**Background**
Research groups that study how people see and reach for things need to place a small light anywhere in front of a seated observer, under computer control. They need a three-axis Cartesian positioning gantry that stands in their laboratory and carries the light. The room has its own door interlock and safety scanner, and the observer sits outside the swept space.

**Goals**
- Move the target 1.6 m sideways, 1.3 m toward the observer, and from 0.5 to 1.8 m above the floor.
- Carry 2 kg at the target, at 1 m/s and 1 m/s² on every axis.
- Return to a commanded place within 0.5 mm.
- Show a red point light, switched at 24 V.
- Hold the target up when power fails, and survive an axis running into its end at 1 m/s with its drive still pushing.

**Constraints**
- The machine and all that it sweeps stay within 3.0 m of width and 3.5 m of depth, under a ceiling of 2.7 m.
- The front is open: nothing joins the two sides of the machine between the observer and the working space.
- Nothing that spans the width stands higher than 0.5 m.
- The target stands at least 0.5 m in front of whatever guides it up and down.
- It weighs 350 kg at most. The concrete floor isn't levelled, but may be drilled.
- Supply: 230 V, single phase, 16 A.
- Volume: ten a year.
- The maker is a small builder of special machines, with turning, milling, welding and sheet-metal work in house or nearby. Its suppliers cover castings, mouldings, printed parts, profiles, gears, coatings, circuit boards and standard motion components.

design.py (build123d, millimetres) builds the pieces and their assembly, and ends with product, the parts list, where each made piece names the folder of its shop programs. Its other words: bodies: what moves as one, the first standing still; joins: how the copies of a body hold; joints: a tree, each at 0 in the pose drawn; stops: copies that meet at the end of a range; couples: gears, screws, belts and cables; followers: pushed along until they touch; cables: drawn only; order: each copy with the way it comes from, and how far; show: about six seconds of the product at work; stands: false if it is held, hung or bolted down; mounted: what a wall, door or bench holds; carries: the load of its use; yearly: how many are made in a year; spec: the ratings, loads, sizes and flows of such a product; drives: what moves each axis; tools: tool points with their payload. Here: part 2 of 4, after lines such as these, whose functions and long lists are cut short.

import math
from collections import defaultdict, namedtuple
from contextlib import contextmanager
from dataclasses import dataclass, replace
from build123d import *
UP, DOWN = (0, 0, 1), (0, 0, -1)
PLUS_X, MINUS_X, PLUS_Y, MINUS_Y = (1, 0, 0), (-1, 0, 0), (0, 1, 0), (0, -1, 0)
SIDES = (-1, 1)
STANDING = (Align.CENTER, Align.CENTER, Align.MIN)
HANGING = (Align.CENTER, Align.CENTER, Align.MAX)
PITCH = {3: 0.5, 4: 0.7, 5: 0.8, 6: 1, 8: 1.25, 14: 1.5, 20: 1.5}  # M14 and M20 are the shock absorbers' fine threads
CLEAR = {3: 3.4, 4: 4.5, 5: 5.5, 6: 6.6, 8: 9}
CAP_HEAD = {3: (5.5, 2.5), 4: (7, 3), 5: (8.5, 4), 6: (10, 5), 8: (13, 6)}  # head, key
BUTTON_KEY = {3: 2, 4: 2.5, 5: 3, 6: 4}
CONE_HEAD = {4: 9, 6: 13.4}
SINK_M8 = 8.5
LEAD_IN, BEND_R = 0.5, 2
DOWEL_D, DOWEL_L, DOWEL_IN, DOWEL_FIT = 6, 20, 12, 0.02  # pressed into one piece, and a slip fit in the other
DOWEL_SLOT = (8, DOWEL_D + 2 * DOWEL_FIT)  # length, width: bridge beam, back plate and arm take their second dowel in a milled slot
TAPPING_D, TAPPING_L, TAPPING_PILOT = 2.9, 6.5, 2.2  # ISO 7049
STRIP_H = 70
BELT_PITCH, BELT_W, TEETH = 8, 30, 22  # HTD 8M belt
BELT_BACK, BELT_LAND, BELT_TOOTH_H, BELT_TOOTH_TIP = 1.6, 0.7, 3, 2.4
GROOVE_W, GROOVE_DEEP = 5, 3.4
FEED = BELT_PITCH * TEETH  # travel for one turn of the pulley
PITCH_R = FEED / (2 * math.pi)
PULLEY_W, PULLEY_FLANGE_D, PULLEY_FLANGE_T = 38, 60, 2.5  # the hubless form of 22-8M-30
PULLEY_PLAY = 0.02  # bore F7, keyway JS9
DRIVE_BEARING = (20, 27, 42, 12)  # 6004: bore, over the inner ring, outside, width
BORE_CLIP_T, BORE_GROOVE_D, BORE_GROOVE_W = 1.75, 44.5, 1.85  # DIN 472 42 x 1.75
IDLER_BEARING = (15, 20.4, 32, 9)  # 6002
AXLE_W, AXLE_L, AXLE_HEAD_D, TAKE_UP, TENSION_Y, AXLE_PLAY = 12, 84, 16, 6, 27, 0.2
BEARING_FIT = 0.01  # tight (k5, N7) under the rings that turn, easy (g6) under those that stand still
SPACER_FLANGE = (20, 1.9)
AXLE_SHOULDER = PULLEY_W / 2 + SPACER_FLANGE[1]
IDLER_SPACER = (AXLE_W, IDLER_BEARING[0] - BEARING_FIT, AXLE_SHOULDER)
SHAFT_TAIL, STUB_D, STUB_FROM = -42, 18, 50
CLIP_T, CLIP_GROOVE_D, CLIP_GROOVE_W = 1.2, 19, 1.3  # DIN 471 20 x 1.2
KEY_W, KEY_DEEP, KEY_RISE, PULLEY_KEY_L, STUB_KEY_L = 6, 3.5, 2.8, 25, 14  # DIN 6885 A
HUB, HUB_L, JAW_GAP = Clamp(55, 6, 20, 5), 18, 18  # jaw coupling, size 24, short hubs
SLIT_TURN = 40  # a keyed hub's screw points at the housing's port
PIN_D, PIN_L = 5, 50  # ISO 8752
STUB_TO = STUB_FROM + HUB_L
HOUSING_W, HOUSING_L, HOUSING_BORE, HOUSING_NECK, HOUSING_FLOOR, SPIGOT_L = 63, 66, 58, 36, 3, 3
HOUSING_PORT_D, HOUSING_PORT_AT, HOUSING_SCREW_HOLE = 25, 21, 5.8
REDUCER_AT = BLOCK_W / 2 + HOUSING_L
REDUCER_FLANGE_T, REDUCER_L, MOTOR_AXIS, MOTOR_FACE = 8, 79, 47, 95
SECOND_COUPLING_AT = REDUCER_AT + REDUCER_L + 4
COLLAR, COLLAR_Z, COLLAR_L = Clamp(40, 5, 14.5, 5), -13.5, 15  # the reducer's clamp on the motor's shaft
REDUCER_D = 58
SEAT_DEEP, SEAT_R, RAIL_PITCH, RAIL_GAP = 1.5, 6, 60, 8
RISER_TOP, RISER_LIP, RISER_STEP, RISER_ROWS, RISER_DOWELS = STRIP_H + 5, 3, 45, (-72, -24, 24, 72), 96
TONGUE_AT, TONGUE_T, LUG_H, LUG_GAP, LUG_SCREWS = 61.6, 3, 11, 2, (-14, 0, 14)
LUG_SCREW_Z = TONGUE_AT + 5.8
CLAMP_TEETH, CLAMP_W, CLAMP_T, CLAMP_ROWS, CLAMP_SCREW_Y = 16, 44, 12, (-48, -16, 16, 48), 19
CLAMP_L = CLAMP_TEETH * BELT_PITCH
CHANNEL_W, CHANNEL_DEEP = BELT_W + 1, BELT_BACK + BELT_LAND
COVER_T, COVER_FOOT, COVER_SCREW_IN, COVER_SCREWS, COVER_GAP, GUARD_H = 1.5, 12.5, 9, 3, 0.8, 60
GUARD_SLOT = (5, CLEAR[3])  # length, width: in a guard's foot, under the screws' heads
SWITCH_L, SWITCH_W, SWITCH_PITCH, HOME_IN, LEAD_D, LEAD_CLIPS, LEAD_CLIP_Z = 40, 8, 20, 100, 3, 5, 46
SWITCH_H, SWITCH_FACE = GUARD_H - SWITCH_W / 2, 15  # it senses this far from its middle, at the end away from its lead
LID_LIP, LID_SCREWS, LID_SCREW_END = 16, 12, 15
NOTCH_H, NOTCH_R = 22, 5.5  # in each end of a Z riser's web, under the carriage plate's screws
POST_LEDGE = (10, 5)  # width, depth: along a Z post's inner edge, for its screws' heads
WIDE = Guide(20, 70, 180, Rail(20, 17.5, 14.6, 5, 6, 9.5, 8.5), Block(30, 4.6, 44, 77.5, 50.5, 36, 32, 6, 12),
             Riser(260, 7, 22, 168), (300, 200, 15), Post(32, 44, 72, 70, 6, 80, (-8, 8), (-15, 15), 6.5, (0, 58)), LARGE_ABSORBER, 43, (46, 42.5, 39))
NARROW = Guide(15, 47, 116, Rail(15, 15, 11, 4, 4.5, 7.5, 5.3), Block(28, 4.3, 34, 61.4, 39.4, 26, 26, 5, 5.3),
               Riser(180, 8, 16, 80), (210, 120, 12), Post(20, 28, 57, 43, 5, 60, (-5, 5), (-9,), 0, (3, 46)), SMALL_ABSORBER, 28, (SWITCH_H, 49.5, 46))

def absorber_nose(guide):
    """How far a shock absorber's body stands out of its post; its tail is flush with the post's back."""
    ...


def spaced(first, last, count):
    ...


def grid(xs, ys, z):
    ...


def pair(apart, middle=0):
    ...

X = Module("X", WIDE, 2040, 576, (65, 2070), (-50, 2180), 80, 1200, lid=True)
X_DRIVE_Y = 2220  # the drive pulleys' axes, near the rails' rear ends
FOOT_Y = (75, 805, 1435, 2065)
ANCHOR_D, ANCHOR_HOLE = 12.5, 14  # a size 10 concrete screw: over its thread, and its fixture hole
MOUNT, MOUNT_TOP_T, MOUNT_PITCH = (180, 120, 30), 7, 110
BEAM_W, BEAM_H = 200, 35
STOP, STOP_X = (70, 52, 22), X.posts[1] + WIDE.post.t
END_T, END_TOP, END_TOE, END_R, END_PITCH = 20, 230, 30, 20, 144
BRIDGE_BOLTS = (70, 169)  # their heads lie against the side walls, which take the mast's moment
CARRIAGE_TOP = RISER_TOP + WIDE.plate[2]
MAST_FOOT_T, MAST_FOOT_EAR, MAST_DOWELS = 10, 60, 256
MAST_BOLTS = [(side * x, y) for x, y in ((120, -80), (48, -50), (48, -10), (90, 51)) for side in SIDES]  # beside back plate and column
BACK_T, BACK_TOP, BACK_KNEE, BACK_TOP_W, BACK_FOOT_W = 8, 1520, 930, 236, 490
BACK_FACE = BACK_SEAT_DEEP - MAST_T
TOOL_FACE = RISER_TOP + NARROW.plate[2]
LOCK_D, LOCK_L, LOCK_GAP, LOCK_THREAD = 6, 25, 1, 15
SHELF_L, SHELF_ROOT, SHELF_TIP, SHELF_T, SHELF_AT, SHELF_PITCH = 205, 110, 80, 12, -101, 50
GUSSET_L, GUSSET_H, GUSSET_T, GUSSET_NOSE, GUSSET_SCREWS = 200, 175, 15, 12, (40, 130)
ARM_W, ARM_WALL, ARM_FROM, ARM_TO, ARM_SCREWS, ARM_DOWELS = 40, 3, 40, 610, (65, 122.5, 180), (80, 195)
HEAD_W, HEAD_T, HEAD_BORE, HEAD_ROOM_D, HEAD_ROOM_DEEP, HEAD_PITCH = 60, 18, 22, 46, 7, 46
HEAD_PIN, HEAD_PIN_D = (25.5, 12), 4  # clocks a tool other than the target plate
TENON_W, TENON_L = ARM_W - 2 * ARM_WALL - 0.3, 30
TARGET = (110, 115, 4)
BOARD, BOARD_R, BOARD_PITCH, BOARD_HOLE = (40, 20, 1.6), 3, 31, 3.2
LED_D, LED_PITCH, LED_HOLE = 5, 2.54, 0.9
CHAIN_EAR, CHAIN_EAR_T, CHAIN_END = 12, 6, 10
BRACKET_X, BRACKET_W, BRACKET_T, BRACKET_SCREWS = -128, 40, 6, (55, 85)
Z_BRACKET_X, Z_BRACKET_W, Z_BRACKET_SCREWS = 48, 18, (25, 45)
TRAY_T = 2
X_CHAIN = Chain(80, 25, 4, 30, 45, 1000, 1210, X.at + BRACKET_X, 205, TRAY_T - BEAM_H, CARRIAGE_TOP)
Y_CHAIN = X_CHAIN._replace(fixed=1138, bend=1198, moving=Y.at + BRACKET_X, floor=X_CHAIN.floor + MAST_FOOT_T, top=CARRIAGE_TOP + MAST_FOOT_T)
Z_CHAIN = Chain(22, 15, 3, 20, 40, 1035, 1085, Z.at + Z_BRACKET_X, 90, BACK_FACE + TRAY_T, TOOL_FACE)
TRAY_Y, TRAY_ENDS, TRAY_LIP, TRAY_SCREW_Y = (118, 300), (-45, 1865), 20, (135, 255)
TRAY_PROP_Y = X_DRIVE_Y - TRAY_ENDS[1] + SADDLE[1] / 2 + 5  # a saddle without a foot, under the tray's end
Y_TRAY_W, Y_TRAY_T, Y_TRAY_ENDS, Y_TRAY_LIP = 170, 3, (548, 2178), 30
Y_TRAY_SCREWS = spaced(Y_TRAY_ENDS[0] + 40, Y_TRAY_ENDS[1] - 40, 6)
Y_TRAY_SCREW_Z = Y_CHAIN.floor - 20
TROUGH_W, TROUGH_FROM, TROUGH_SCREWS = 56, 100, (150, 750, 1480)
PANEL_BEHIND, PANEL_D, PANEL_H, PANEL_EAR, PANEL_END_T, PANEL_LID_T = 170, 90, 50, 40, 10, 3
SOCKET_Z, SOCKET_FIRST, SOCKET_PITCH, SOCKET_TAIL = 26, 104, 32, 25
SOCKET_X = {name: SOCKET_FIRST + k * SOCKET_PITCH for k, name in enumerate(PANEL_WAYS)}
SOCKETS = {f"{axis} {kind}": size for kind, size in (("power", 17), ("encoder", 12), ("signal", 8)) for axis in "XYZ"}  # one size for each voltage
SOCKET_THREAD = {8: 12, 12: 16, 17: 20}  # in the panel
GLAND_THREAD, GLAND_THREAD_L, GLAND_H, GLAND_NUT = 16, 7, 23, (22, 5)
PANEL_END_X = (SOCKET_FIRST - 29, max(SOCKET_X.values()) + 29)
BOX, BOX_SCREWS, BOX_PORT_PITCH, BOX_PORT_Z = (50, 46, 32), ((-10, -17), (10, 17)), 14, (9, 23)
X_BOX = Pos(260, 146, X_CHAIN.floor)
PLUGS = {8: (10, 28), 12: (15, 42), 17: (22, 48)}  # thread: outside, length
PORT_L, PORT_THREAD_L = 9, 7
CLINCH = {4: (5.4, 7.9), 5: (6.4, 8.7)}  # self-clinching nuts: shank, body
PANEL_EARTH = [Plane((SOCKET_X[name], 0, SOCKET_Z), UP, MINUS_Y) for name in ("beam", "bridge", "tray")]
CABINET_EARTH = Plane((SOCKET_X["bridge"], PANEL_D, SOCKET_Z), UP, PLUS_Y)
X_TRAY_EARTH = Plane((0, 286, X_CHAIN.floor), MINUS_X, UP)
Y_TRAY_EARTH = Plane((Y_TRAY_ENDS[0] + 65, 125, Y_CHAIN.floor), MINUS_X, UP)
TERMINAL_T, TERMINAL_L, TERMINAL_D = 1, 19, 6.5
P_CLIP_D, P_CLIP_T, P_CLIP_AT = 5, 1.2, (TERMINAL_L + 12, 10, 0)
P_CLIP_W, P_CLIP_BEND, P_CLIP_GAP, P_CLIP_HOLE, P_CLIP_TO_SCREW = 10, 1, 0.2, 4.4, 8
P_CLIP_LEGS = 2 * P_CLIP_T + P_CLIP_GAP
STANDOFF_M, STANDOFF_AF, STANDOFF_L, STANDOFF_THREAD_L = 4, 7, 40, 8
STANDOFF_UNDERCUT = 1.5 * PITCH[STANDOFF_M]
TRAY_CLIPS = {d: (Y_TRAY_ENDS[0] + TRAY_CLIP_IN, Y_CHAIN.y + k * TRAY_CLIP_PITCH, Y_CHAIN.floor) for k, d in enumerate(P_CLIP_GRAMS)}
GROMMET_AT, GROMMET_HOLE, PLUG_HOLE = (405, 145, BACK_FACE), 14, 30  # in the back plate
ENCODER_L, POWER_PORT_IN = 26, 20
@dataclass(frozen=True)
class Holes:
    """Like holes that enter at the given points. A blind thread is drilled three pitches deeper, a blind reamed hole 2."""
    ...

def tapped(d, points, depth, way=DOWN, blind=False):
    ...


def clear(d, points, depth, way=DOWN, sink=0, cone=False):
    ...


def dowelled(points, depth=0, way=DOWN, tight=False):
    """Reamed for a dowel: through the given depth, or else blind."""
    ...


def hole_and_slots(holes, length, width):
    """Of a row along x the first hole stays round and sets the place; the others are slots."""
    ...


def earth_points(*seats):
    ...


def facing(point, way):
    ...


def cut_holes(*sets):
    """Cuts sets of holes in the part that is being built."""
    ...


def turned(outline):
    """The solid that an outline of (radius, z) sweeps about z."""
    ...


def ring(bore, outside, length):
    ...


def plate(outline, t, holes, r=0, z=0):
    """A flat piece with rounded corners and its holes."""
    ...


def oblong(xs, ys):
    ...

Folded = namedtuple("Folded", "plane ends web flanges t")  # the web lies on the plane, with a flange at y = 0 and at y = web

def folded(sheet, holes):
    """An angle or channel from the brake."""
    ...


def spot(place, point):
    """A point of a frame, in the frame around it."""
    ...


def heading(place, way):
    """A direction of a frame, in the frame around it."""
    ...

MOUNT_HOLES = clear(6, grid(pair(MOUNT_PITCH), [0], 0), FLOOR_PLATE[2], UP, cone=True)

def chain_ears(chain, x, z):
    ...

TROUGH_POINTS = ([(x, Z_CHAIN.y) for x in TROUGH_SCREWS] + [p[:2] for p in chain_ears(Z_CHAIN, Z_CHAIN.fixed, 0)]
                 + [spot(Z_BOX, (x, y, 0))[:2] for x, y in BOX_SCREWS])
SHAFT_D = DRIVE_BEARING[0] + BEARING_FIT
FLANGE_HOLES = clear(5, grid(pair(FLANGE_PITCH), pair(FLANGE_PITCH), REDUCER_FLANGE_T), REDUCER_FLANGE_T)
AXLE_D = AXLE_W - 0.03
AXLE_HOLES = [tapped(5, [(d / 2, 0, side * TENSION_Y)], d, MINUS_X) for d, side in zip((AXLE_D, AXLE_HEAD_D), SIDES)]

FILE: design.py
def make_idler_axle():
    """The flats of its head ride in the block's slot and its shoulder stops on the spacer, which brings both threads in line with the tension screws."""
    with BuildPart() as axle:
        Cylinder(AXLE_D / 2, AXLE_L)
        with Locations((0, 0, AXLE_SHOULDER)):
            Cylinder(AXLE_HEAD_D / 2, AXLE_L / 2 - AXLE_SHOULDER, align=STANDING)
        chamfer(axle.faces().sort_by(Axis.Z)[0].edges() + axle.faces().sort_by(Axis.Z)[-1].edges(), 2 * LEAD_IN)
        with GridLocations(0, AXLE_W + AXLE_HEAD_D, 1, 2):
            Box(AXLE_HEAD_D, AXLE_HEAD_D, AXLE_L, mode=Mode.SUBTRACT)
        cut_holes(*AXLE_HOLES)
    return axle.part


def make_idler_spacer():
    """Its spigot sits in the bearing, so that it goes into the pocket with the wheel, and butts on its fellow; its flange bears on the inner ring alone."""
    (bore, spigot, length), (flange, t) = IDLER_SPACER, SPACER_FLANGE
    with BuildPart() as spacer:
        Cylinder(spigot / 2, length, align=STANDING)
        chamfer(spacer.faces().sort_by(Axis.Z)[-1].edges(), LEAD_IN)
        Cylinder(flange / 2, t, align=STANDING)
        Hole(bore / 2)
        chamfer(spacer.edges().filter_by(GeomType.CIRCLE).group_by(SortBy.RADIUS)[0], LEAD_IN)
    return spacer.part


# ================================================================ Carriages
LOCK_DEEP = RISER_TOP - NARROW.block.top + SEAT_DEEP  # through a Z riser's web and foot
LOCK_HOLES = [replace(tapped(LOCK_D, [(0, 0, RISER_TOP)], LOCK_DEEP), sink=(CLEAR[LOCK_D], LOCK_DEEP - LOCK_THREAD))]

def riser_holes(guide):
    block, riser = guide.block, guide.riser
    along = pair(block.along, -guide.spread / 2) + pair(block.along, guide.spread / 2)
    return [clear(guide.rail.screw, grid(along, pair(block.across), block.top - SEAT_DEEP + riser.foot), riser.foot),
            tapped(8, grid(RISER_ROWS, [0], RISER_TOP), 20, blind=True),
            clear(5, grid(LUG_SCREWS, [riser.web / 2], LUG_SCREW_Z), riser.web, MINUS_Y),
            dowelled(grid(pair(RISER_DOWELS), [0], RISER_TOP), tight=True)] + (LOCK_HOLES if guide is NARROW else [])


def riser_notches(guide):
    """Open toward the riser's ends; the shock absorbers' caps meet their floors."""
    length, _, _, strike = guide.riser
    deep = (length - strike) / 2 + 2 * NOTCH_R
    with BuildSketch(Plane.XZ) as notches:
        with Locations(*[(x, guide.post.seat[1]) for x in pair(strike + deep)]):
            RectangleRounded(deep, NOTCH_H, NOTCH_R)
    return notches.sketch


def make_riser(guide):
    """Stands on two runner blocks, with its lip against their sides, and lifts the carriage plate over the cover;
    the belt tongue is screwed to it from the open side."""
    length, foot, web, strike = guide.riser
    low, side = guide.block.top - SEAT_DEEP, guide.block.w / 2
    notches = riser_notches(guide) if guide is NARROW else None
    with BuildPart() as riser:
        with BuildSketch(Plane.YZ):
            Polygon(*oblong((-side, side), (low, low + foot)), align=None)
            Polygon(*oblong((side, side + RISER_LIP), (low - RISER_LIP, low + foot)), align=None)
        extrude(amount=length / 2, both=True)
        with Locations((0, 0, low)):
            Box(length, web, RISER_STEP - low, align=STANDING)
            Box(length if notches else strike, web, RISER_TOP - low, align=STANDING)
        if notches:
            extrude(notches, amount=web, both=True, mode=Mode.SUBTRACT)
        cut_holes(*riser_holes(guide))
    return riser.part


def plate_screws(guide):
    t = guide.plate[2]
    return clear(8, grid(RISER_ROWS, pair(2 * guide.y), RISER_TOP + t), t, sink=SINK_M8)


def plate_dowels(guide):
    """One riser locates the plate; the other follows its own rail."""
    return dowelled(grid(pair(RISER_DOWELS), [-guide.y], RISER_TOP + guide.plate[2]), guide.plate[2])


END_SCREW_HOLES = clear(8, grid(pair(END_PITCH), [(END_T - WIDE.plate[1]) / 2], RISER_TOP), WIDE.plate[2], UP)
X_PLATE_HOLES = [plate_screws(WIDE), plate_dowels(WIDE), END_SCREW_HOLES, dowelled([(0, 0, CARRIAGE_TOP)], WIDE.plate[2], tight=True),
                 tapped(8, grid(pair(BRIDGE_BOLTS[1]), pair(BRIDGE_BOLTS[0]), CARRIAGE_TOP), WIDE.plate[2]),
                 tapped(5, grid([BRACKET_X], BRACKET_SCREWS, CARRIAGE_TOP), WIDE.plate[2])]
Y_PLATE_HOLES = [plate_screws(WIDE), plate_dowels(WIDE), tapped(8, [(x, y, CARRIAGE_TOP) for x, y in MAST_BOLTS], WIDE.plate[2]),
                 dowelled(grid(pair(MAST_DOWELS), [0], CARRIAGE_TOP), WIDE.plate[2], tight=True)]
SHELF_SCREW_HOLES = clear(6, grid([SHELF_AT + SHELF_T / 2], pair(SHELF_PITCH), RISER_TOP), NARROW.plate[2], UP, cone=True)
GUSSET_SCREW_HOLES = clear(6, grid([SHELF_AT + SHELF_T + h for h in GUSSET_SCREWS], [0], RISER_TOP), NARROW.plate[2], UP, cone=True)
Z_PLATE_HOLES = [plate_screws(NARROW), plate_dowels(NARROW), SHELF_SCREW_HOLES, GUSSET_SCREW_HOLES,
                 clear(LOCK_D, [(0, -NARROW.y, TOOL_FACE)], NARROW.plate[2]),  # for the lock screw and its key
                 tapped(4, grid([Z_BRACKET_X], Z_BRACKET_SCREWS, TOOL_FACE), NARROW.plate[2])]


def carriage_plate(guide, holes):
    length, width, t = guide.plate
    return plate(oblong(pair(length), pair(width)), t, holes, r=3, z=RISER_TOP)


def make_x_carriage_plate():
    return carriage_plate(WIDE, X_PLATE_HOLES)


def make_y_carriage_plate():
    return carriage_plate(WIDE, Y_PLATE_HOLES)


def make_z_carriage_plate():
    return carriage_plate(NARROW, Z_PLATE_HOLES)


def tongue_edges(guide):
    """Its free edge, and the lug's inner and outer face."""
    return -CLAMP_W / 2, guide.half + LUG_GAP, guide.y - guide.riser.web / 2


def tongue_holes(guide):
    _, inner, outer = tongue_edges(guide)
    return [tapped(5, grid(LUG_SCREWS, [outer], LUG_SCREW_Z), outer - inner, MINUS_Y),
            clear(3, grid(CLAMP_ROWS, pair(2 * CLAMP_SCREW_Y), TONGUE_AT + TONGUE_T), TONGUE_T)]


def make_belt_tongue(guide):
    # Reaches from the belt's back through the slot under the cover, and is the switches' flag.
    # With its three screws out the carriage rolls away from it, and the belt can be changed
    edge, inner, outer = tongue_edges(guide)
    with BuildPart() as tongue:
        for start, height in ((edge, TONGUE_T), (inner, LUG_H)):
            with BuildSketch(Plane.XY.offset(TONGUE_AT)):
                Polygon(*oblong(pair(CLAMP_L), (start, outer)), align=None)
            extrude(amount=height)
        cut_holes(*tongue_holes(guide))
    return tongue.part


BELT_CLAMP_HOLES = [tapped(3, grid(CLAMP_ROWS, pair(2 * CLAMP_SCREW_Y), TONGUE_AT), CLAMP_T)]
CLAMP_GROOVES = spaced(*pair(CLAMP_L - BELT_PITCH), CLAMP_TEETH)


def make_belt_clamp():
    # The belt's ends butt in its channel, with eight teeth of each in the grooves, and the tongue seats on its rims
    with BuildPart() as groove:
        with BuildSketch():
            SlotCenterToCenter(BELT_W, GROOVE_W, rotation=90)
        extrude(amount=-CHANNEL_DEEP - GROOVE_DEEP)
        fillet(groove.faces().sort_by(Axis.Z)[0].edges(), GROOVE_W / 2 - 0.02)
    with BuildPart() as clamp:
        with Locations((0, 0, TONGUE_AT)):
            Box(CLAMP_L, CLAMP_W, CLAMP_T, align=HANGING)
            Box(CLAMP_L, CHANNEL_W, CHANNEL_DEEP, align=HANGING, mode=Mode.SUBTRACT)
        with Locations(*grid(CLAMP_GROOVES, [0], TONGUE_AT)):
            add(groove.part, mode=Mode.SUBTRACT)
        cut_holes(*BELT_CLAMP_HOLES)
    return clamp.part


# ================================================================ Stops and covers
STOP_HOLES = [clear(6, grid([STOP[0] / 2], WIDE.post.columns, STOP[2]), STOP[2], sink=7),
              clear(6, [(STOP[0], 0, STOP[2] / 2)], STOP[0], MINUS_X, sink=7)]


def post_holes(guide):
    post = guide.post
    top = post.h if guide is WIDE else post.h - POST_LEDGE[1]
    holes = [clear(post.screw, grid(post.rows, post.columns, top), top, sink=post.sink), tapped(guide.absorber.d, [(post.t / 2, *post.seat)], post.t, MINUS_X)]
    return holes + [tapped(6, [(post.t / 2, 0, STOP[2] / 2)], post.t, MINUS_X)] if guide is WIDE else holes


def make_buffer_post(guide):
    post = guide.post
    with BuildPart() as solid:
        with BuildSketch(Plane.YZ):
            RectangleRounded(post.w, post.h, 1, align=(Align.CENTER, Align.MIN))
        extrude(amount=post.t / 2, both=True)
        if guide is NARROW:
            with Locations((0, -post.w / 2, post.h)):
                Box(post.t, *POST_LEDGE, align=(Align.CENTER, Align.MIN, Align.MAX), mode=Mode.SUBTRACT)
        cut_holes(*post_holes(guide))
    return solid.part


def make_stop_block():
    """Backs a front buffer post, on the observer's side."""
    return plate(oblong((0, STOP[0]), pair(STOP[1])), STOP[2], STOP_HOLES, r=2)


def cover_half(module):
    start = module.cover_ends[0]
    return start, start + module.cover_pitch - COVER_GAP


def cover_sheet(module):
    half, (start, end) = module.guide.half, cover_half(module)
    height, top = (STRIP_H - COVER_T, LID_LIP) if module.lid else (STRIP_H, 2 * half)
    return Folded(Plane((0, -half, 0), x_dir=MINUS_X, z_dir=PLUS_Y), (-end, -start), height, (COVER_FOOT, top), COVER_T)


def lid_screws(module, z):
    start, end = cover_half(module)
    return grid(spaced(start + LID_SCREW_END, end - LID_SCREW_END, LID_SCREWS), [COVER_SCREW_IN - module.guide.half], z)


def cover_holes(module):
    xs, y, top = module.cover_screws[:COVER_SCREWS], COVER_SCREW_IN - module.guide.half, cover_sheet(module).web
    holes = [clear(3, grid(xs, [y], COVER_T), COVER_T), Holes(6, grid(xs, [y], top), COVER_T)]
    return holes + [Holes(TAPPING_PILOT, lid_screws(module, top), COVER_T)] if module.lid else holes


X_LID_HOLES = [clear(3, lid_screws(X, STRIP_H), COVER_T)]


def make_x_lid():
    return plate(oblong(cover_half(X), pair(2 * WIDE.half)), COVER_T, X_LID_HOLES, r=1, z=STRIP_H - COVER_T)


def make_cover(module):
    # One of two like halves
    return folded(cover_sheet(module), cover_holes(module))


def guard_sheet(module):
    return Folded(Plane((0, module.guide.half, 0), x_dir=PLUS_X, z_dir=MINUS_Y), module.cover_ends, GUARD_H, (COVER_FOOT, 0), COVER_T)


def guard_screws(module):
    return clear(3, grid(module.cover_screws, [module.guide.half - COVER_SCREW_IN], COVER_T), COVER_T)


def switch_screws(module):
    return clear(3, [(x, module.guide.half - COVER_T, SWITCH_H) for at in module.switches for x in pair(SWITCH_PITCH, at)], COVER_T, PLUS_Y)


def guard_holes(module):
    """The foot's round hole lies at the drive end, by the home switch."""
    return [*hole_and_slots(guard_screws(module), *GUARD_SLOT), switch_screws(module)]


def make_guard(module):
    """Closes the cover's open side but for the tongue's slot, and carries the switches."""
    return folded(guard_sheet(module), guard_holes(module))


# ================================================================ Arm and target: x runs forward from the Z carriage, z up from the shelf's underside
SHELF_HOLES = [clear(6, grid(ARM_SCREWS, [0], SHELF_T), SHELF_T), tapped(6, grid([0], pair(SHELF_PITCH), SHELF_T / 2), 15, PLUS_X, blind=True),
               dowelled(grid(ARM_DOWELS, [0], SHELF_T), SHELF_T, tight=True)]
GUSSET_HOLES = [tapped(6, grid(ARM_SCREWS, [0], 0), 17, PLUS_Y, blind=True), tapped(6, grid([0], GUSSET_SCREWS, 0), 15, PLUS_X, blind=True)]
ARM_SIDE_HOLES = [clear(4, [(ARM_TO - TENON_L / 2, side * ARM_W / 2, -ARM_W / 2)], ARM_WALL, (0, -side, 0)) for side in SIDES]
ARM_HOLES = [clear(6, grid(ARM_SCREWS, [0], 0), ARM_WALL), Holes(12, grid(ARM_SCREWS, [0], -ARM_W), ARM_WALL, UP), *ARM_SIDE_HOLES,
             *hole_and_slots(dowelled(grid(ARM_DOWELS, [0], 0), ARM_WALL), *DOWEL_SLOT)]

HEAD_HOLES = [tapped(4, grid(pair(HEAD_PITCH), pair(HEAD_PITCH), HEAD_T), 10, blind=True),
              tapped(3, grid(pair(BOARD_PITCH), [0], HEAD_T - HEAD_ROOM_DEEP), 7.5, blind=True),
              Holes(HEAD_PIN_D, [(*HEAD_PIN, HEAD_T)], 6, blind=True, reamed=True),
              *[tapped(4, [(side * TENON_W / 2, 0, -TENON_L / 2)], (TENON_W - HEAD_BORE) / 2 + 1, (-side, 0, 0)) for side in SIDES]]
TARGET_HOLES = [clear(4, grid(pair(HEAD_PITCH), pair(HEAD_PITCH), TARGET[2]), TARGET[2], cone=True),
                Holes(LED_D + 0.5, [(0, 0, TARGET[2])], TARGET[2], cone=10)]
BOARD_HOLES = [Holes(BOARD_HOLE, grid(pair(BOARD_PITCH), [0], BOARD[2]), BOARD[2]), Holes(LED_HOLE, grid(pair(LED_PITCH), [0], BOARD[2]), BOARD[2])]


def make_shelf():
    return plate([(0, -SHELF_ROOT / 2), (SHELF_L, -SHELF_TIP / 2), (SHELF_L, SHELF_TIP / 2), (0, SHELF_ROOT / 2)], SHELF_T, SHELF_HOLES, r=3)


def make_gusset():
    outline = [(0, 0), (GUSSET_L, 0), (GUSSET_L, GUSSET_NOSE), (GUSSET_NOSE, GUSSET_H), (0, GUSSET_H)]
    return plate(outline, GUSSET_T, GUSSET_HOLES, r=2, z=-GUSSET_T / 2)


def make_arm():
    with BuildPart() as arm:
        with BuildSketch(Plane.YZ.offset(ARM_FROM)):
            with Locations((0, -ARM_W / 2)):
                Rectangle(ARM_W, ARM_W)
                Rectangle(ARM_W - 2 * ARM_WALL, ARM_W - 2 * ARM_WALL, mode=Mode.SUBTRACT)
        extrude(amount=ARM_TO - ARM_FROM)
        cut_holes(*ARM_HOLES)
    return arm.part


def make_target_head():
    # Plugs the arm's end and houses the LED board, whose lamp stays under the target plate's face.
    # It is the tool flange: four M4, a pilot bore (H7) and a pin hole take the target plate or another load
    with BuildPart() as head:
        with BuildSketch():
            RectangleRounded(HEAD_W, HEAD_W, 4)
        extrude(amount=HEAD_T)
        with BuildSketch():
            RectangleRounded(TENON_W, TENON_W, 3)
        extrude(amount=-TENON_L)
        chamfer(head.faces().sort_by(Axis.Z)[0].edges(), LEAD_IN)
        with Locations((0, 0, HEAD_T)):
            CounterBoreHole(HEAD_BORE / 2, HEAD_ROOM_D / 2, HEAD_ROOM_DEEP)
        cut_holes(*HEAD_HOLES)
    return head.part


def make_target_plate():
    return plate(oblong(pair(TARGET[0]), pair(TARGET[1])), TARGET[2], TARGET_HOLES, r=2)


def make_target_board():
    return plate(oblong(pair(BOARD[0]), pair(BOARD[1])), BOARD[2], BOARD_HOLES, r=BOARD_R)


# ================================================================ Trays, panel and chain brackets
X_TRAY = Folded(Plane((0, TRAY_Y[0], -BEAM_H), x_dir=PLUS_X, z_dir=UP), TRAY_ENDS, TRAY_Y[1] - TRAY_Y[0], (TRAY_LIP, 0), TRAY_T)
X_TRAY_HOLES = [clear(5, grid([X_DRIVE_Y - y for y in (TRAY_PROP_Y, *FOOT_Y[1:])], TRAY_SCREW_Y, X_CHAIN.floor), TRAY_T),
                Holes(CLINCH[4][0], chain_ears(X_CHAIN, X_CHAIN.fixed, X_CHAIN.floor) + [spot(X_BOX, (x, y, 0)) for x, y in BOX_SCREWS], TRAY_T),
                Holes(CLINCH[5][0], earth_points(X_TRAY_EARTH), TRAY_T)]
Y_TRAY = Folded(Plane((0, BEAM_W / 2, Y_CHAIN.floor), x_dir=MINUS_X, z_dir=DOWN), (-Y_TRAY_ENDS[1], -Y_TRAY_ENDS[0]), Y_TRAY_W, (Y_TRAY_LIP, 0), Y_TRAY_T)
Y_TRAY_HOLES = [clear(4, grid(Y_TRAY_SCREWS, [BEAM_W / 2 + Y_TRAY_T], Y_TRAY_SCREW_Z), Y_TRAY_T, MINUS_Y),
                Holes(CLINCH[4][0], [*chain_ears(Y_CHAIN, Y_CHAIN.fixed, Y_CHAIN.floor), *TRAY_CLIPS.values()], Y_TRAY_T),
                Holes(CLINCH[5][0], earth_points(Y_TRAY_EARTH), Y_TRAY_T)]
TROUGH = Folded(Plane((0, Z_CHAIN.y - TROUGH_W / 2, BACK_FACE), x_dir=PLUS_X, z_dir=UP), (TROUGH_FROM, BACK_TOP), TROUGH_W, (-BACK_FACE, -BACK_FACE), TRAY_T)
TROUGH_HOLES = [clear(4, [(x, y, Z_CHAIN.floor) for x, y in TROUGH_POINTS], TRAY_T)]
PANEL = Folded(Plane.XY, (PANEL_END_X[0] - PANEL_EAR, PANEL_END_X[1] + PANEL_EAR), PANEL_D, (PANEL_H, PANEL_H), TRAY_T)
PANEL_ANCHORS = Holes(ANCHOR_HOLE, grid((PANEL.ends[0] + 18, PANEL.ends[1] - 18), [PANEL_D / 2], TRAY_T), TRAY_T)
PANEL_SCREW_Z, PANEL_LID_SCREW_Y = pair(22, SOCKET_Z), pair(44, PANEL_D / 2)
PANEL_SCREW_HOLES = [clear(4, [(x, y, z) for x in PANEL_END_X for z in PANEL_SCREW_Z], TRAY_T, way) for y, way in ((0, PLUS_Y), (PANEL_D, MINUS_Y))]
PANEL_NUT_HOLES = [Holes(CLINCH[5][0], earth_points(*PANEL_EARTH), TRAY_T, PLUS_Y), Holes(CLINCH[5][0], earth_points(CABINET_EARTH), TRAY_T, MINUS_Y)]
PANEL_HOLES = [PANEL_ANCHORS, *PANEL_SCREW_HOLES, *PANEL_NUT_HOLES, Holes(GLAND_THREAD + 0.2, grid([SOCKET_X[name] for name in SOCKETS], [0], SOCKET_Z), TRAY_T, PLUS_Y)] + [
    Holes(thread + 0.5, [(SOCKET_X[name], PANEL_D, SOCKET_Z) for name in SOCKETS if SOCKETS[name] == size], TRAY_T, MINUS_Y) for size, thread in SOCKET_THREAD.items()]
PANEL_END_HOLES = [tapped(4, grid([x], PANEL_SCREW_Z, 0), 8, way, blind=True) for x, way in ((TRAY_T, PLUS_X), (PANEL_D - TRAY_T, MINUS_X))] + [
    tapped(4, grid(PANEL_LID_SCREW_Y, [PANEL_H], 0), 8.5, MINUS_Y, blind=True)]
PANEL_LID_HOLES = [clear(4, grid(PANEL_END_X, PANEL_LID_SCREW_Y, PANEL_H + PANEL_LID_T), PANEL_LID_T)]
BRACKET_HOLES = [clear(5, grid([0], BRACKET_SCREWS, BRACKET_T), BRACKET_T), clear(4, chain_ears(X_CHAIN, 0, BRACKET_T), BRACKET_T)]
Z_BRACKET_HOLES = [clear(4, grid([0], Z_BRACKET_SCREWS, BRACKET_T), BRACKET_T), clear(4, chain_ears(Z_CHAIN, 0, BRACKET_T), BRACKET_T)]


def make_x_tray():
    return folded(X_TRAY, X_TRAY_HOLES)


def make_y_tray():
    return folded(Y_TRAY, Y_TRAY_HOLES)


def make_chain_trough():
    return folded(TROUGH, TROUGH_HOLES)


def make_socket_panel():
    return folded(PANEL, PANEL_HOLES)


def make_panel_end():
    """Closes the socket panel's channel, and carries its lid."""
    return plate(oblong((TRAY_T, PANEL_D - TRAY_T), (TRAY_T, PANEL_H)), PANEL_END_T, PANEL_END_HOLES, r=BEND_R + 0.5, z=-PANEL_END_T / 2)


def make_panel_lid():
    ends = (PANEL_END_X[0] - PANEL_END_T, PANEL_END_X[1] + PANEL_END_T)
    return plate(oblong(ends, (0, PANEL_D)), PANEL_LID_T, PANEL_LID_HOLES, r=3, z=PANEL_H)


def make_chain_bracket():
    return plate(oblong(pair(BRACKET_W), (BRACKET_SCREWS[0] - 10, X_CHAIN.y + X_CHAIN.w / 2 + CHAIN_EAR + 2)), BRACKET_T, BRACKET_HOLES, r=3)


def make_z_chain_bracket():
    return plate(oblong(pair(Z_BRACKET_W), (Z_BRACKET_SCREWS[0] - 8, Z_CHAIN.y + Z_CHAIN.w / 2 + CHAIN_EAR + 2)), BRACKET_T, Z_BRACKET_HOLES, r=3)


# ================================================================ Bought parts
def socket_screw(d, length, head, key, top):
    """A screw with the given head outline, from the shank outward and up to the axis, and a hexagon socket."""
    blank = turned([(0, -length), (0.38 * d, -length), (d / 2, 0.12 * d - length), *head])
    with BuildPart() as screw:
        add(blank)
        with BuildSketch(Plane.XY.offset(top)):
            RegularPolygon(key / 2, 6, major_radius=False)
        extrude(amount=-0.6 * key, mode=Mode.SUBTRACT)
    return screw.part


def make_cap_screw(d, length):
    head, key = CAP_HEAD[d]
    return socket_screw(d, length, [(d / 2, 0), (head / 2, 0), (head / 2, 0.9 * d), (head / 2 - 0.08 * d, d), (0, d)], key, d)


def make_button_screw(d, length):
    top = 0.55 * d
    return socket_screw(d, length, [(d / 2, 0), (0.95 * d, 0), (0.95 * d, 0.08 * d), (0.8 * d, 0.3 * d), (0.4 * d, top), (0, top)], BUTTON_KEY[d], top)


def make_countersunk_screw(d, length):
    return socket_screw(d, length, [(d / 2, (d - CONE_HEAD[d]) / 2), (CONE_HEAD[d] / 2, 0), (0, 0)], BUTTON_KEY[d], 0)


def make_set_screw(d, length):
    return socket_screw(d, length, [(d / 2, 0), (0, 0)], d / 2, 0)


def make_tapping_screw():
    r = TAPPING_D / 2
    blank = turned([(0, -TAPPING_L), (0.3, -TAPPING_L), (r, 2.3 - TAPPING_L), (r, 0), (2.75, 0), (2.75, 1.4), (1.8, 2.4), (0, 2.4)])
    with BuildPart() as screw:
        add(blank)
        with Locations((0, 0, 2.4)):
            Box(3, 0.7, 3, mode=Mode.SUBTRACT)
            Box(0.7, 3, 3, mode=Mode.SUBTRACT)
    return screw.part


def make_thin_nut(thread, across, t):
    with BuildPart() as nut:
        with BuildSketch():
            RegularPolygon(across / 2, 6, major_radius=False)
            Circle(thread / 2, mode=Mode.SUBTRACT)
        extrude(amount=t)
    return nut.part


def make_spring_pin():
    with BuildPart() as pin:
        Cylinder(PIN_D / 2, PIN_L)
        chamfer(pin.edges().filter_by(GeomType.CIRCLE), LEAD_IN)
        Hole(PIN_D / 2 - 1)
        Box(PIN_D, 0.6, PIN_L, align=(Align.MIN, Align.CENTER, Align.CENTER), mode=Mode.SUBTRACT)
    return pin.part


def make_clinch_nut(d):
    shank, body = CLINCH[d]
    return turned([(d / 2, -0.9), (shank / 2, -0.9), (shank / 2, 0), (body / 2, 0), (body / 2, 2), (d / 2, 2)])


def make_anchor(grip):
    # The length that lies in the concrete is left off
    with BuildPart() as anchor:
        Cylinder(ANCHOR_D / 2, grip, align=HANGING)
        Cylinder(11, 2, align=STANDING)
        with BuildSketch():
            RegularPolygon(7.5, 6, major_radius=False)
        extrude(amount=9)
    return anchor.part


def make_dowel():
    with BuildPart() as dowel:
        Cylinder(DOWEL_D / 2, DOWEL_L, align=STANDING)
        chamfer(dowel.edges().filter_by(GeomType.CIRCLE), 0.6)
    return dowel.part


MOUNT_BOSS = (90, 60, 16)  # the top's guide in the base


def make_mount_base():
    with BuildPart() as base:
        with BuildSketch():
            RectangleRounded(*MOUNT[:2], 6)
        extrude(amount=MOUNT[2])
        with Locations((0, 0, MOUNT[2])):
            Box(*MOUNT_BOSS, align=HANGING, mode=Mode.SUBTRACT)
        with BuildSketch(Plane((0, MOUNT[1] / 2, MOUNT[2] / 2), z_dir=PLUS_Y)):  # the wedge's adjusting screw
            RegularPolygon(8.5, 6, major_radius=False)
        extrude(amount=12)
        cut_holes(Holes(6, MOUNT_HOLES.points, 14, UP))
    return base.part


def make_mount_top():
    with BuildPart() as top:
        with BuildSketch():
            RectangleRounded(*MOUNT[:2], 6)
        extrude(amount=MOUNT_TOP_T)
        fillet(top.faces().sort_by(Axis.Z)[-1].edges(), 2)
        Box(*MOUNT_BOSS, align=HANGING)
        cut_holes(Holes(8, grid(pair(MOUNT_PITCH / 2), [0], MOUNT_TOP_T), 20))
    return top.part


def rail_section(rail, play):
    w, waist, h = rail.w / 2 + play, rail.waist / 2 + play, rail.h
    half = [(w, -play), (w, 0.45 * h), (waist, 0.58 * h), (waist, 0.68 * h), (w, 0.8 * h), (w, 0.95 * h + play), (w - 0.05 * h, h + play)]
    with BuildSketch(Plane.YZ) as section:
        Polygon(*half, *[(-y, z) for y, z in half[::-1]], align=None)
    return section.sketch


def rail_holes(module):
    rail = module.guide.rail
    return Holes(rail.hole, grid(module.rail_screws, [0], rail.h), rail.h, sink=(rail.head, rail.sink))


def make_rail(module):
    section = rail_section(module.guide.rail, 0)
    with BuildPart() as rail:
        extrude(Pos(module.posts[0] + module.rail_gap, 0, 0) * section, amount=module.rail_length, dir=PLUS_X)
        cut_holes(rail_holes(module))
    return rail.part


def block_holes(guide):
    block = guide.block
    return Holes(guide.rail.screw, grid(pair(block.along), pair(block.across), block.top), block.deep)


def make_runner_block(guide):
    block, section = guide.block, rail_section(guide.rail, 0.05)
    with BuildPart() as runner:
        with Locations((0, 0, block.gap)):
            Box(block.steel, block.w, block.top - block.gap, align=STANDING)
            Box(block.length, block.w - 1.2, block.top - block.gap - 1.2, align=STANDING)  # end caps and wipers
        extrude(section, amount=block.length, both=True, mode=Mode.SUBTRACT)
        with Locations(facing((block.length / 2, 0, block.top - 6), PLUS_X)):
            Cylinder(3, block.nipple, align=STANDING)  # grease nipple
        cut_holes(block_holes(guide))
    return runner.part


def belt_point(span, s, r):
    """The point s along the pitch line, clockwise from the top of the drive pulley, at radius r from the line of centres."""
    lap, s = divmod(s, span + FEED / 2)
    turn = max(s - span, 0) / PITCH_R
    x, z = min(s, span) + r * math.sin(turn), r * math.cos(turn)
    return (span - x, -z) if lap else (x, z)


def make_belt(module):
    # An open length, whose ends butt in the clamp and travel with it; it is drawn closed and lying still
    land, tip = PITCH_R - BELT_LAND, PITCH_R - BELT_LAND - BELT_TOOTH_H
    tooth = [(-GROOVE_W / 2, land), (-BELT_TOOTH_TIP / 2, tip), (BELT_TOOTH_TIP / 2, tip), (GROOVE_W / 2, land)]
    count = TEETH + round(2 * module.span / BELT_PITCH)
    inside = Wire.make_polygon([belt_point(module.span, (k + 0.5) * BELT_PITCH + s, r) for k in range(count) for s, r in tooth])
    with BuildSketch() as back:
        with Locations((module.span / 2, 0)):
            SlotCenterToCenter(module.span, 2 * (PITCH_R + BELT_BACK))
    with BuildPart() as belt:
        extrude(Plane.XZ.offset(BELT_W / 2) * Face(back.wire(), [inside]), amount=BELT_W, dir=PLUS_Y, clean=False)
    return belt.part


def toothed_wheel():
    with BuildPart() as wheel:
        with BuildSketch():
            Circle(PITCH_R - BELT_LAND)
            with PolarLocations(PITCH_R - BELT_LAND, TEETH):
                SlotOverall(2 * GROOVE_DEEP, GROOVE_W, mode=Mode.SUBTRACT)
        extrude(amount=PULLEY_W / 2, both=True)
        with Locations(*[(0, 0, z) for z in pair(PULLEY_W - PULLEY_FLANGE_T)]):
            Cylinder(PULLEY_FLANGE_D / 2, PULLEY_FLANGE_T)
    return wheel.part


def make_drive_pulley():
    wheel = toothed_wheel()
    with BuildPart() as pulley:
        add(wheel)
        Hole((SHAFT_D + PULLEY_PLAY) / 2)
        chamfer([edge for end in (0, -1) for edge in pulley.faces().sort_by(Axis.Z)[end].inner_wires()[0].edges()], LEAD_IN)
        Box(DRIVE_BEARING[0] / 2 + KEY_RISE, KEY_W + PULLEY_PLAY, PULLEY_W, align=(Align.MIN, Align.CENTER, Align.CENTER), mode=Mode.SUBTRACT)
    return pulley.part


def make_idler_pulley():
    wheel, (_, _, outside, width) = toothed_wheel(), IDLER_BEARING
    with BuildPart() as pulley:
        add(wheel)
        Hole(outside / 2 - 2)
        with Locations(*[(0, 0, z) for z in pair(PULLEY_W - width)]):
            Cylinder(outside / 2 - BEARING_FIT, width, mode=Mode.SUBTRACT)  # N7
    return pulley.part


def make_inner_ring(bearing):
    return ring(bearing[0], bearing[1], bearing[3])


def make_outer_ring(bearing):
    return ring(bearing[1] + 0.6, bearing[2], bearing[3])


def make_circlip():
    inner, lug, gap = CLIP_GROOVE_D / 2, 4, 3.6
    with BuildPart() as clip:
        with BuildSketch():
            with Locations((0, 0.5)):
                Circle(inner + 2.1)
            Rectangle(gap + 2 * lug, inner + lug, align=(Align.CENTER, Align.MAX))
            Circle(inner + lug, mode=Mode.INTERSECT)
            Circle(inner, mode=Mode.SUBTRACT)
            Rectangle(gap, inner + lug, align=(Align.CENTER, Align.MAX), mode=Mode.SUBTRACT)
            with Locations(*[(x, -inner - 1.3) for x in pair(gap + lug)]):
                Circle(1, mode=Mode.SUBTRACT)
        extrude(amount=CLIP_T)
    return clip.part


def make_bore_circlip():
    outer, lug, gap = BORE_GROOVE_D / 2, 5.9, 7
    with BuildPart() as clip:
        with BuildSketch():
            Circle(outer)
            with Locations((0, -0.8)):
                Circle(outer - 3.3, mode=Mode.SUBTRACT)
            with Locations((0, lug + 1 - outer)):
                Rectangle(gap + 2 * lug, lug + 1, align=(Align.CENTER, Align.MAX))
            Circle(outer, mode=Mode.INTERSECT)
            Rectangle(gap, 2 * outer, align=(Align.CENTER, Align.MAX), mode=Mode.SUBTRACT)
            with Locations(*[(x, 4.3 - outer) for x in pair(gap + 5)]):
                Circle(1.25, mode=Mode.SUBTRACT)
        extrude(amount=BORE_CLIP_T)
    return clip.part


def make_key(length):
    with BuildPart() as key:
        with BuildSketch():
            SlotOverall(length, KEY_W)
        extrude(amount=KEY_W)
        chamfer(key.faces().sort_by(Axis.Z)[0].edges() + key.faces().sort_by(Axis.Z)[-1].edges(), 0.3)
    return key.part


def keyway_floor(middle, floor):
    return Plane((floor, 0, middle), x_dir=UP, z_dir=PLUS_X).location


def jaws(count, start, angle):
    """The jaws of a coupling hub, or the legs of its spider."""
    reach = HUB.d * math.tan(math.radians(angle / 2))
    with BuildSketch() as sketch:
        with PolarLocations(0, count, start):
            Polygon((HUB.d / 4, -reach / 4), (HUB.d, -reach), (HUB.d, reach), (HUB.d / 4, reach / 4), align=None)
        Circle(HUB.d / 2, mode=Mode.INTERSECT)
    return sketch.sketch


def clamp_thread(clamp, middle):
    return Holes(clamp.screw, [spot(middle, (clamp.x, 0, 0))], clamp.d / 3, heading(middle, MINUS_Y))


def cut_clamp(clamp, middle, length):
    """A collar's slit, and the screw's hole across it."""
    with Locations(middle):
        Box(clamp.d, 1.5, length, align=(Align.MIN, Align.CENTER, Align.CENTER), mode=Mode.SUBTRACT)
    thread, sink = clamp_thread(clamp, middle), (CAP_HEAD[clamp.screw][0] + 0.5, clamp.d / 2 - clamp.seat)
    cut_holes(Holes(CLEAR[clamp.screw], [spot(middle, (clamp.x, clamp.d / 2, 0))], clamp.d / 2, thread.way, sink=sink), replace(thread, depth=clamp.d / 2))


def hub_middle(keyed):
    return Pos(0, 0, HUB_L / 2) * Rot(0, 0, SLIT_TURN if keyed else 0)


def make_hub(bore, keyed):
    """A slit clamp hub of a jaw coupling, with a keyway or a hole for a cross pin."""
    claws = jaws(3, 90, 30)
    with BuildPart() as hub:
        extrude(claws, amount=HUB_L + JAW_GAP - 2, dir=UP)
        Hole(16)
        chamfer(hub.edges().group_by(Axis.Z)[-1], 2 * LEAD_IN)
        Cylinder(HUB.d / 2, HUB_L, align=STANDING)
        Hole(bore / 2)
        if keyed:
            Box(bore / 2 + KEY_RISE, KEY_W, HUB_L, align=(Align.MAX, Align.CENTER, Align.MIN), mode=Mode.SUBTRACT)
        else:
            cut_holes(Holes(PIN_D, [(0, HUB.d / 2, HUB_L / 2)], HUB.d, MINUS_Y))
        cut_clamp(HUB, hub_middle(keyed), HUB_L)
    return hub.part


def make_spider():
    legs = jaws(6, 0, 30)
    with BuildPart() as spider:
        extrude(legs, amount=JAW_GAP, dir=UP)
        Cylinder(15.5, JAW_GAP, align=STANDING)
        Hole(12)
    return spider.part


def make_hole_plug():
    """Drawn at its free size; the port squeezes it."""
    r = HOUSING_PORT_D / 2 + 0.25
    return turned([(0, -2.5), (r - LEAD_IN, -2.5), (r, -2), (r, 0), (r + 1.5, 0), (r + 1, 1.5), (0, 1.5)])


def motor_bolts(servo):
    return pair(servo.circle / math.sqrt(2))


def adapter_holes(servo):
    return Holes(servo.screw, [(MOTOR_FACE, y, MOTOR_AXIS + z) for y in motor_bolts(servo) for z in motor_bolts(servo)], 14, MINUS_X)


def make_reducer_case(servo, twin):
    """Right-angle planetary reducer: the output runs along z, and the motor comes from +x."""
    with BuildPart() as case:
        with BuildSketch():
            RectangleRounded(HOUSING_W, HOUSING_W, 4)
        extrude(amount=REDUCER_FLANGE_T)
        Cylinder(HOUSING_BORE / 2 - 0.02, SPIGOT_L, align=HANGING)
        Cylinder(REDUCER_D / 2, REDUCER_L, align=STANDING)
        chamfer(case.faces().sort_by(Axis.Z)[-1].edges(), 2)
        with Locations(facing((0, 0, MOTOR_AXIS), PLUS_X)):
            Cylinder(20, MOTOR_FACE, align=STANDING)
            with Locations((0, 0, 33)):
                Cylinder(28, 40, align=STANDING)  # planetary stage
        with BuildSketch(Plane((MOTOR_FACE, 0, MOTOR_AXIS), z_dir=PLUS_X)):
            RectangleRounded(servo.w, servo.w, 3)
        extrude(amount=-25)
        with Locations(facing((MOTOR_FACE, 0, MOTOR_AXIS), PLUS_X)):
            CounterBoreHole(15, servo.spigot / 2, SPIGOT_L + 1, MOTOR_FACE)
            Cylinder(COLLAR.d / 2 + 2, COLLAR_L / 2 + 1 - COLLAR_Z, align=HANGING, mode=Mode.SUBTRACT)
        with Locations((0, 0, MOTOR_AXIS)):
            Cylinder(24, 48, mode=Mode.SUBTRACT)  # room for the bevel wheel
        Cylinder(STUB_D / 2 + 0.05, 2 * (REDUCER_L if twin else REDUCER_L - 3), mode=Mode.SUBTRACT)
        cut_holes(FLANGE_HOLES, adapter_holes(servo), Holes(9.5, [(MOTOR_FACE + COLLAR_Z, -servo.w / 2, MOTOR_AXIS + COLLAR.x)], servo.w / 2 - 5, PLUS_Y))
    return case.part


def make_reducer_output(twin):
    start, r = STUB_TO + JAW_GAP - REDUCER_AT, STUB_D / 2
    end = SECOND_COUPLING_AT + HUB_L - REDUCER_AT if twin else REDUCER_L - 3.1
    wheel = [(r, MOTOR_AXIS - 23.9), (22, MOTOR_AXIS - 23.9), (22, MOTOR_AXIS - 11.5), (12, MOTOR_AXIS - 6.5), (r, MOTOR_AXIS - 6.5)]
    collar = [(r, MOTOR_AXIS + 20), (13, MOTOR_AXIS + 20), (13, MOTOR_AXIS + 23.9), (r, MOTOR_AXIS + 23.9)]
    shaft, key = turned([(0, start), (r, start), *wheel, *collar, (r, end), (0, end)]), make_key(STUB_KEY_L)
    with BuildPart() as output:
        add(shaft)
        with Locations(*[keyway_floor(z, r - KEY_DEEP) for z in [start + HUB_L / 2, end - HUB_L / 2][:2 if twin else 1]]):
            add(key)
    return output.part


def make_reducer_input(servo):
    """The clamping sleeve on the motor's shaft, with the gearing behind it."""
    r, deep = servo.shaft / 2, servo.shaft_l + 1
    back, front = pair(COLLAR_L, COLLAR_Z)
    blank = turned([(0, -deep), (r, -deep), (r, front), (COLLAR.d / 2, front), (COLLAR.d / 2, back), (14.95, back), (14.95, 26 - MOTOR_FACE),
                    (11, 26 - MOTOR_FACE), (11, 22 - MOTOR_FACE), (6, 12 - MOTOR_FACE), (0, 12 - MOTOR_FACE)])
    with BuildPart() as sleeve:
        add(blank)
        cut_clamp(COLLAR, Pos(0, 0, COLLAR_Z), COLLAR_L)
    return sleeve.part


def servo_section(servo):
    """A square whose corners are cut back for the flange screws."""
    with BuildSketch() as section:
        Rectangle(servo.w, servo.w)
        with Locations(*[(x, y) for x in pair(servo.w) for y in pair(servo.w)]):
            Circle(servo.w / 4, mode=Mode.SUBTRACT)
    return section.sketch


def power_port(servo):
    return facing((servo.w / 2, 0, servo.length - POWER_PORT_IN), PLUS_X)


def encoder_port(servo):
    return facing((servo.w / 2, 0, servo.length + servo.brake + ENCODER_L / 2), PLUS_X)


def motor_holes(servo):
    return clear(servo.screw, grid(motor_bolts(servo), motor_bolts(servo), servo.flange), servo.flange)


def make_stator(servo):
    section = servo_section(servo)
    with BuildPart() as stator:
        extrude(section, amount=servo.length, dir=UP)
        with BuildSketch():
            RectangleRounded(servo.w, servo.w, 3)
        extrude(amount=servo.flange)
        Cylinder(servo.spigot / 2 - 0.02, SPIGOT_L, align=HANGING)
        with Locations(power_port(servo)):
            Cylinder(17 / 2, PORT_L, align=STANDING)
        Hole(servo.shaft / 2 + 0.05)
        with Locations((0, 0, servo.length / 2)):
            Cylinder(servo.w / 4 + 0.5, servo.length - 29.8, mode=Mode.SUBTRACT)
        cut_holes(motor_holes(servo))
    return stator.part


def make_rotor(servo):
    with BuildPart() as rotor:
        with Locations((0, 0, -servo.shaft_l)):
            Cylinder(servo.shaft / 2, servo.shaft_l + servo.length + servo.brake + ENCODER_L / 2, align=STANDING)
        with Locations((0, 0, servo.length / 2)):
            Cylinder(servo.w / 4, servo.length - 30)  # magnets
        if servo.brake:
            with Locations((0, 0, servo.length + servo.brake / 2)):
                Cylinder(servo.w / 3, 4)  # brake disc
    return rotor.part


def make_brake(servo):
    section = servo_section(servo)
    with BuildPart() as brake:
        extrude(Pos(0, 0, servo.length) * section, amount=servo.brake, dir=UP)
        with Locations((0, 0, servo.length + servo.brake / 2)):
            Cylinder(servo.shaft / 2 + 1, servo.brake, mode=Mode.SUBTRACT)
            Cylinder(servo.w / 3 + 1, 4.4, mode=Mode.SUBTRACT)
    return brake.part


def make_encoder(servo):
    section = servo_section(servo)
    with BuildPart() as encoder:
        extrude(Pos(0, 0, servo.length + servo.brake) * section, amount=ENCODER_L, dir=UP)
        chamfer(encoder.faces().sort_by(Axis.Z)[-1].edges(), 2)
        with Locations(encoder_port(servo)):
            Cylinder(12 / 2, PORT_L, align=STANDING)
        with Locations((0, 0, servo.length + servo.brake)):
            Cylinder(servo.w / 3, ENCODER_L - 10, align=STANDING, mode=Mode.SUBTRACT)
    return encoder.part


def make_shock_absorber(guide):
    """Threaded all along, with spanner flats at its nose; the post's face is z = 0."""
    absorber, nose = guide.absorber, absorber_nose(guide)
    with BuildPart() as body:
        with Locations((0, 0, nose)):
            Cylinder(absorber.d / 2, absorber.length, align=HANGING)
        chamfer(body.edges().filter_by(GeomType.CIRCLE), 0.8)
        with Locations((0, 0, nose)):
            Cylinder(absorber.rod / 2 + 0.03, absorber.bush, align=HANGING, mode=Mode.SUBTRACT)
            with GridLocations(absorber.d, 0, 2, 1):
                Box(2, absorber.d, 10, align=HANGING, mode=Mode.SUBTRACT)
        with Locations((0, 0, nose - absorber.bush)):
            Cylinder(absorber.piston[0] / 2 + 0.03, absorber.piston[1] + absorber.stroke + 2, align=HANGING, mode=Mode.SUBTRACT)
    return body.part


def make_absorber_rod(guide):
    """Its cap bottoms on the body's nose; a spring inside brings it out again."""
    absorber, nose = guide.absorber, absorber_nose(guide)
    with BuildPart() as rod:
        with Locations((0, 0, nose - absorber.bush)):
            Cylinder(absorber.piston[0] / 2, absorber.piston[1], align=HANGING)
            Cylinder(absorber.rod / 2, absorber.bush + absorber.stroke, align=STANDING)
        with Locations((0, 0, nose + absorber.stroke)):
            Cylinder(absorber.cap[0] / 2, absorber.cap[1], align=STANDING)
        chamfer(rod.faces().sort_by(Axis.Z)[-1].edges(), 1)
    return rod.part


def make_absorber_nut(guide):
    return make_thin_nut(guide.absorber.d, *guide.absorber.nut)


SWITCH_HOLES = Holes(3, grid(pair(SWITCH_PITCH), [0], 0), SWITCH_W, PLUS_Y)


def make_switch():
    with BuildPart() as switch:
        Box(SWITCH_L, SWITCH_W, SWITCH_W, align=(Align.CENTER, Align.MIN, Align.CENTER))
        with Locations((SWITCH_FACE, SWITCH_W / 2, SWITCH_W / 2)):
            Cylinder(3, 0.1, align=HANGING, mode=Mode.SUBTRACT)  # sensing face
        cut_holes(SWITCH_HOLES)
    return switch.part


BOX_HOLES = clear(4, [(x, y, BOX[2]) for x, y in BOX_SCREWS], BOX[2])
SWITCH_PORTS = [facing((-BOX[0] / 2, k * BOX_PORT_PITCH, BOX_PORT_Z[0]), MINUS_X) for k in (1, 0, -1)]
TRUNK_PORTS = [facing((side * BOX[0] / 2, 0, BOX_PORT_Z[1]), (side, 0, 0)) for side in SIDES]


def make_junction_box():
    with BuildPart() as box:
        with BuildSketch():
            RectangleRounded(*BOX[:2], 3)
        extrude(amount=BOX[2])
        chamfer(box.faces().sort_by(Axis.Z)[-1].edges(), 1)
        with Locations(*SWITCH_PORTS, *TRUNK_PORTS):
            Cylinder(8 / 2, PORT_L, align=STANDING)
        cut_holes(BOX_HOLES)
    return box.part


def make_plug(size):
    """A keyed cable plug, whose nut screws onto its port."""
    r, length = PLUGS[size][0] / 2, PLUGS[size][1]
    return turned([(0, PORT_THREAD_L), (size / 2, PORT_THREAD_L), (size / 2, 0), (r, 0), (r, 10), (r - 1, 10), (r - 1, 12), (r, 12),
                   (r, 0.7 * length), (0.6 * r, length), (0, length)])

def make_earth_terminal():
    with BuildPart() as terminal:
        with BuildSketch():
            Circle(5)
            Rectangle(9, 4, align=(Align.MIN, Align.CENTER))
            Circle(5.3 / 2, mode=Mode.SUBTRACT)
        extrude(amount=TERMINAL_T)
        with Locations(facing((TERMINAL_L, 0, TERMINAL_D / 2 + 0.1), PLUS_X)):
            Cylinder(TERMINAL_D / 2, 12, align=HANGING)
    return terminal.part


def make_p_clip():
    """Its screw is at the origin, and the wire runs along x."""
    r, wire = P_CLIP_D / 2 + P_CLIP_T, -P_CLIP_AT[1]
    with BuildPart() as clip:
        with BuildSketch(Plane.YZ):
            Polygon(*oblong((wire, 5), (0, 2 * P_CLIP_T)), align=None)
            with Locations((wire, r)):
                Circle(r)
                Circle(P_CLIP_D / 2, mode=Mode.SUBTRACT)
        extrude(amount=5, both=True)
        Hole(2.2)
    return clip.part


def make_cable_clip(d):
    """Drawn closed. The cable runs along y above the origin, and the screw is at +x."""
    r, bend, screw = (d + P_CLIP_T) / 2, P_CLIP_BEND + P_CLIP_T / 2, d / 2 + P_CLIP_TO_SCREW  # radii to the middle of the band
    loop_z, leg_z, end = r + P_CLIP_T / 2, P_CLIP_LEGS - P_CLIP_T / 2, screw + P_CLIP_W / 2
    fall = math.degrees(math.asin((loop_z - leg_z - bend) / (r + bend)))
    bend_x = (r + bend) * math.cos(math.radians(fall))
    with BuildPart() as band:
        with BuildLine(Plane.XZ) as path:
            Line((end, P_CLIP_T / 2), (0, P_CLIP_T / 2))
            CenterArc((0, loop_z), r, -90, -270 - fall)
            CenterArc((bend_x, leg_z + bend), bend, 180 - fall, 90 + fall)
            Line((bend_x, leg_z), (end, leg_z))
        with BuildSketch(Plane((end, 0, P_CLIP_T / 2), PLUS_Y, MINUS_X)):
            Rectangle(P_CLIP_W, P_CLIP_T)
        sweep(path=path.line)
        with Locations((screw, 0)):
            Hole(P_CLIP_HOLE / 2)
        fillet(band.edges().filter_by(Axis.Z).group_by(Axis.X)[-1], 0.4 * P_CLIP_W)
    return band.part


STANDOFF_BORE = Holes(STANDOFF_M, [(0, 0, STANDOFF_L)], STANDOFF_THREAD_L)


def make_standoff():
    """Its hexagon stands on z = 0, and its stud points down."""
    r, pitch = STANDOFF_M / 2, PITCH[STANDOFF_M]
    with BuildPart() as standoff:
        Cylinder(0.59 * STANDOFF_AF, STANDOFF_L, align=STANDING)
        chamfer(standoff.edges().filter_by(GeomType.CIRCLE), 0.08 * STANDOFF_AF)
        with BuildSketch():
            RegularPolygon(STANDOFF_AF / 2, 6, major_radius=False, rotation=30)
        extrude(amount=STANDOFF_L, mode=Mode.INTERSECT)
        cut_holes(STANDOFF_BORE)
        Cylinder(r - 0.65 * pitch, STANDOFF_UNDERCUT, align=HANGING)
        with Locations((0, 0, -STANDOFF_UNDERCUT)):
            Cylinder(r, STANDOFF_THREAD_L - STANDOFF_UNDERCUT, align=HANGING)
        chamfer(standoff.edges().group_by(Axis.Z)[0], 0.6 * pitch)
    return standoff.part


def make_gland():
    # Body, seal and dome nut are drawn as one, with the seal open
    r = GLAND_THREAD / 2
    shell = turned([(0, -GLAND_THREAD_L), (r, -GLAND_THREAD_L), (r, 0), (9.3, 0), (9.3, 16), (8.3, 20.5), (6.2, GLAND_H), (0, GLAND_H)])
    with BuildPart() as gland:
        add(shell)
        for start, height in ((1, 4.5), (6.5, 8)):
            with BuildSketch(Plane.XY.offset(start)):
                RegularPolygon(9.5, 6, major_radius=False)
            extrude(amount=height)
        Hole(5)
    return gland.part


def make_lead_clip():
    """Its back is y = 0, and the lead runs along x."""
    with BuildPart() as clip:
        with BuildSketch(Plane.YZ):
            Polygon(*oblong((0, 4.5), (-2.5, 7.5)), align=None)
            with Locations((2, 0)):
                Circle(LEAD_D / 2 + 0.1, mode=Mode.SUBTRACT)
                Rectangle(LEAD_D - 0.6, LEAD_D, align=(Align.CENTER, Align.MAX), mode=Mode.SUBTRACT)
        extrude(amount=7.5, both=True)
    return clip.part


def make_grommet():
    bore, groove, lip = 4, GROMMET_HOLE / 2, GROMMET_HOLE / 2 + 1.2
    return turned([(bore, 2), (lip - 1, 2), (lip, 0), (groove, 0), (groove, -BACK_T), (lip, -BACK_T), (lip - 1, -BACK_T - 2), (bore, -BACK_T - 2)])


def make_port_cap():
    return turned([(0, PORT_THREAD_L), (4, PORT_THREAD_L), (4, 0), (5.5, 0), (5.5, PORT_L), (0, PORT_L)])


def make_socket(size):
    """A bulkhead socket with its keying slot; the panel's outer face is z = 0."""
    thread = SOCKET_THREAD[size] / 2
    shell = turned([(0, -SOCKET_TAIL), (thread - 3, -SOCKET_TAIL), (thread - 1, -12), (thread, -12), (thread, 0), (thread + 2.5, 0), (thread + 2.5, 3),
                    (size / 2, 3), (size / 2, 14), (size / 2 - 1.5, 14), (size / 2 - 1.5, 5), (0, 5)])
    with BuildPart() as socket:
        add(shell)
        with Locations((size / 2 - 1.5, 0, 5)):
            Box(1.5, 1.5, 9, align=STANDING, mode=Mode.SUBTRACT)
    return socket.part


def make_socket_nut(size):
    return make_thin_nut(SOCKET_THREAD[size], SOCKET_THREAD[size] + (4 if size == 17 else 3), 3)
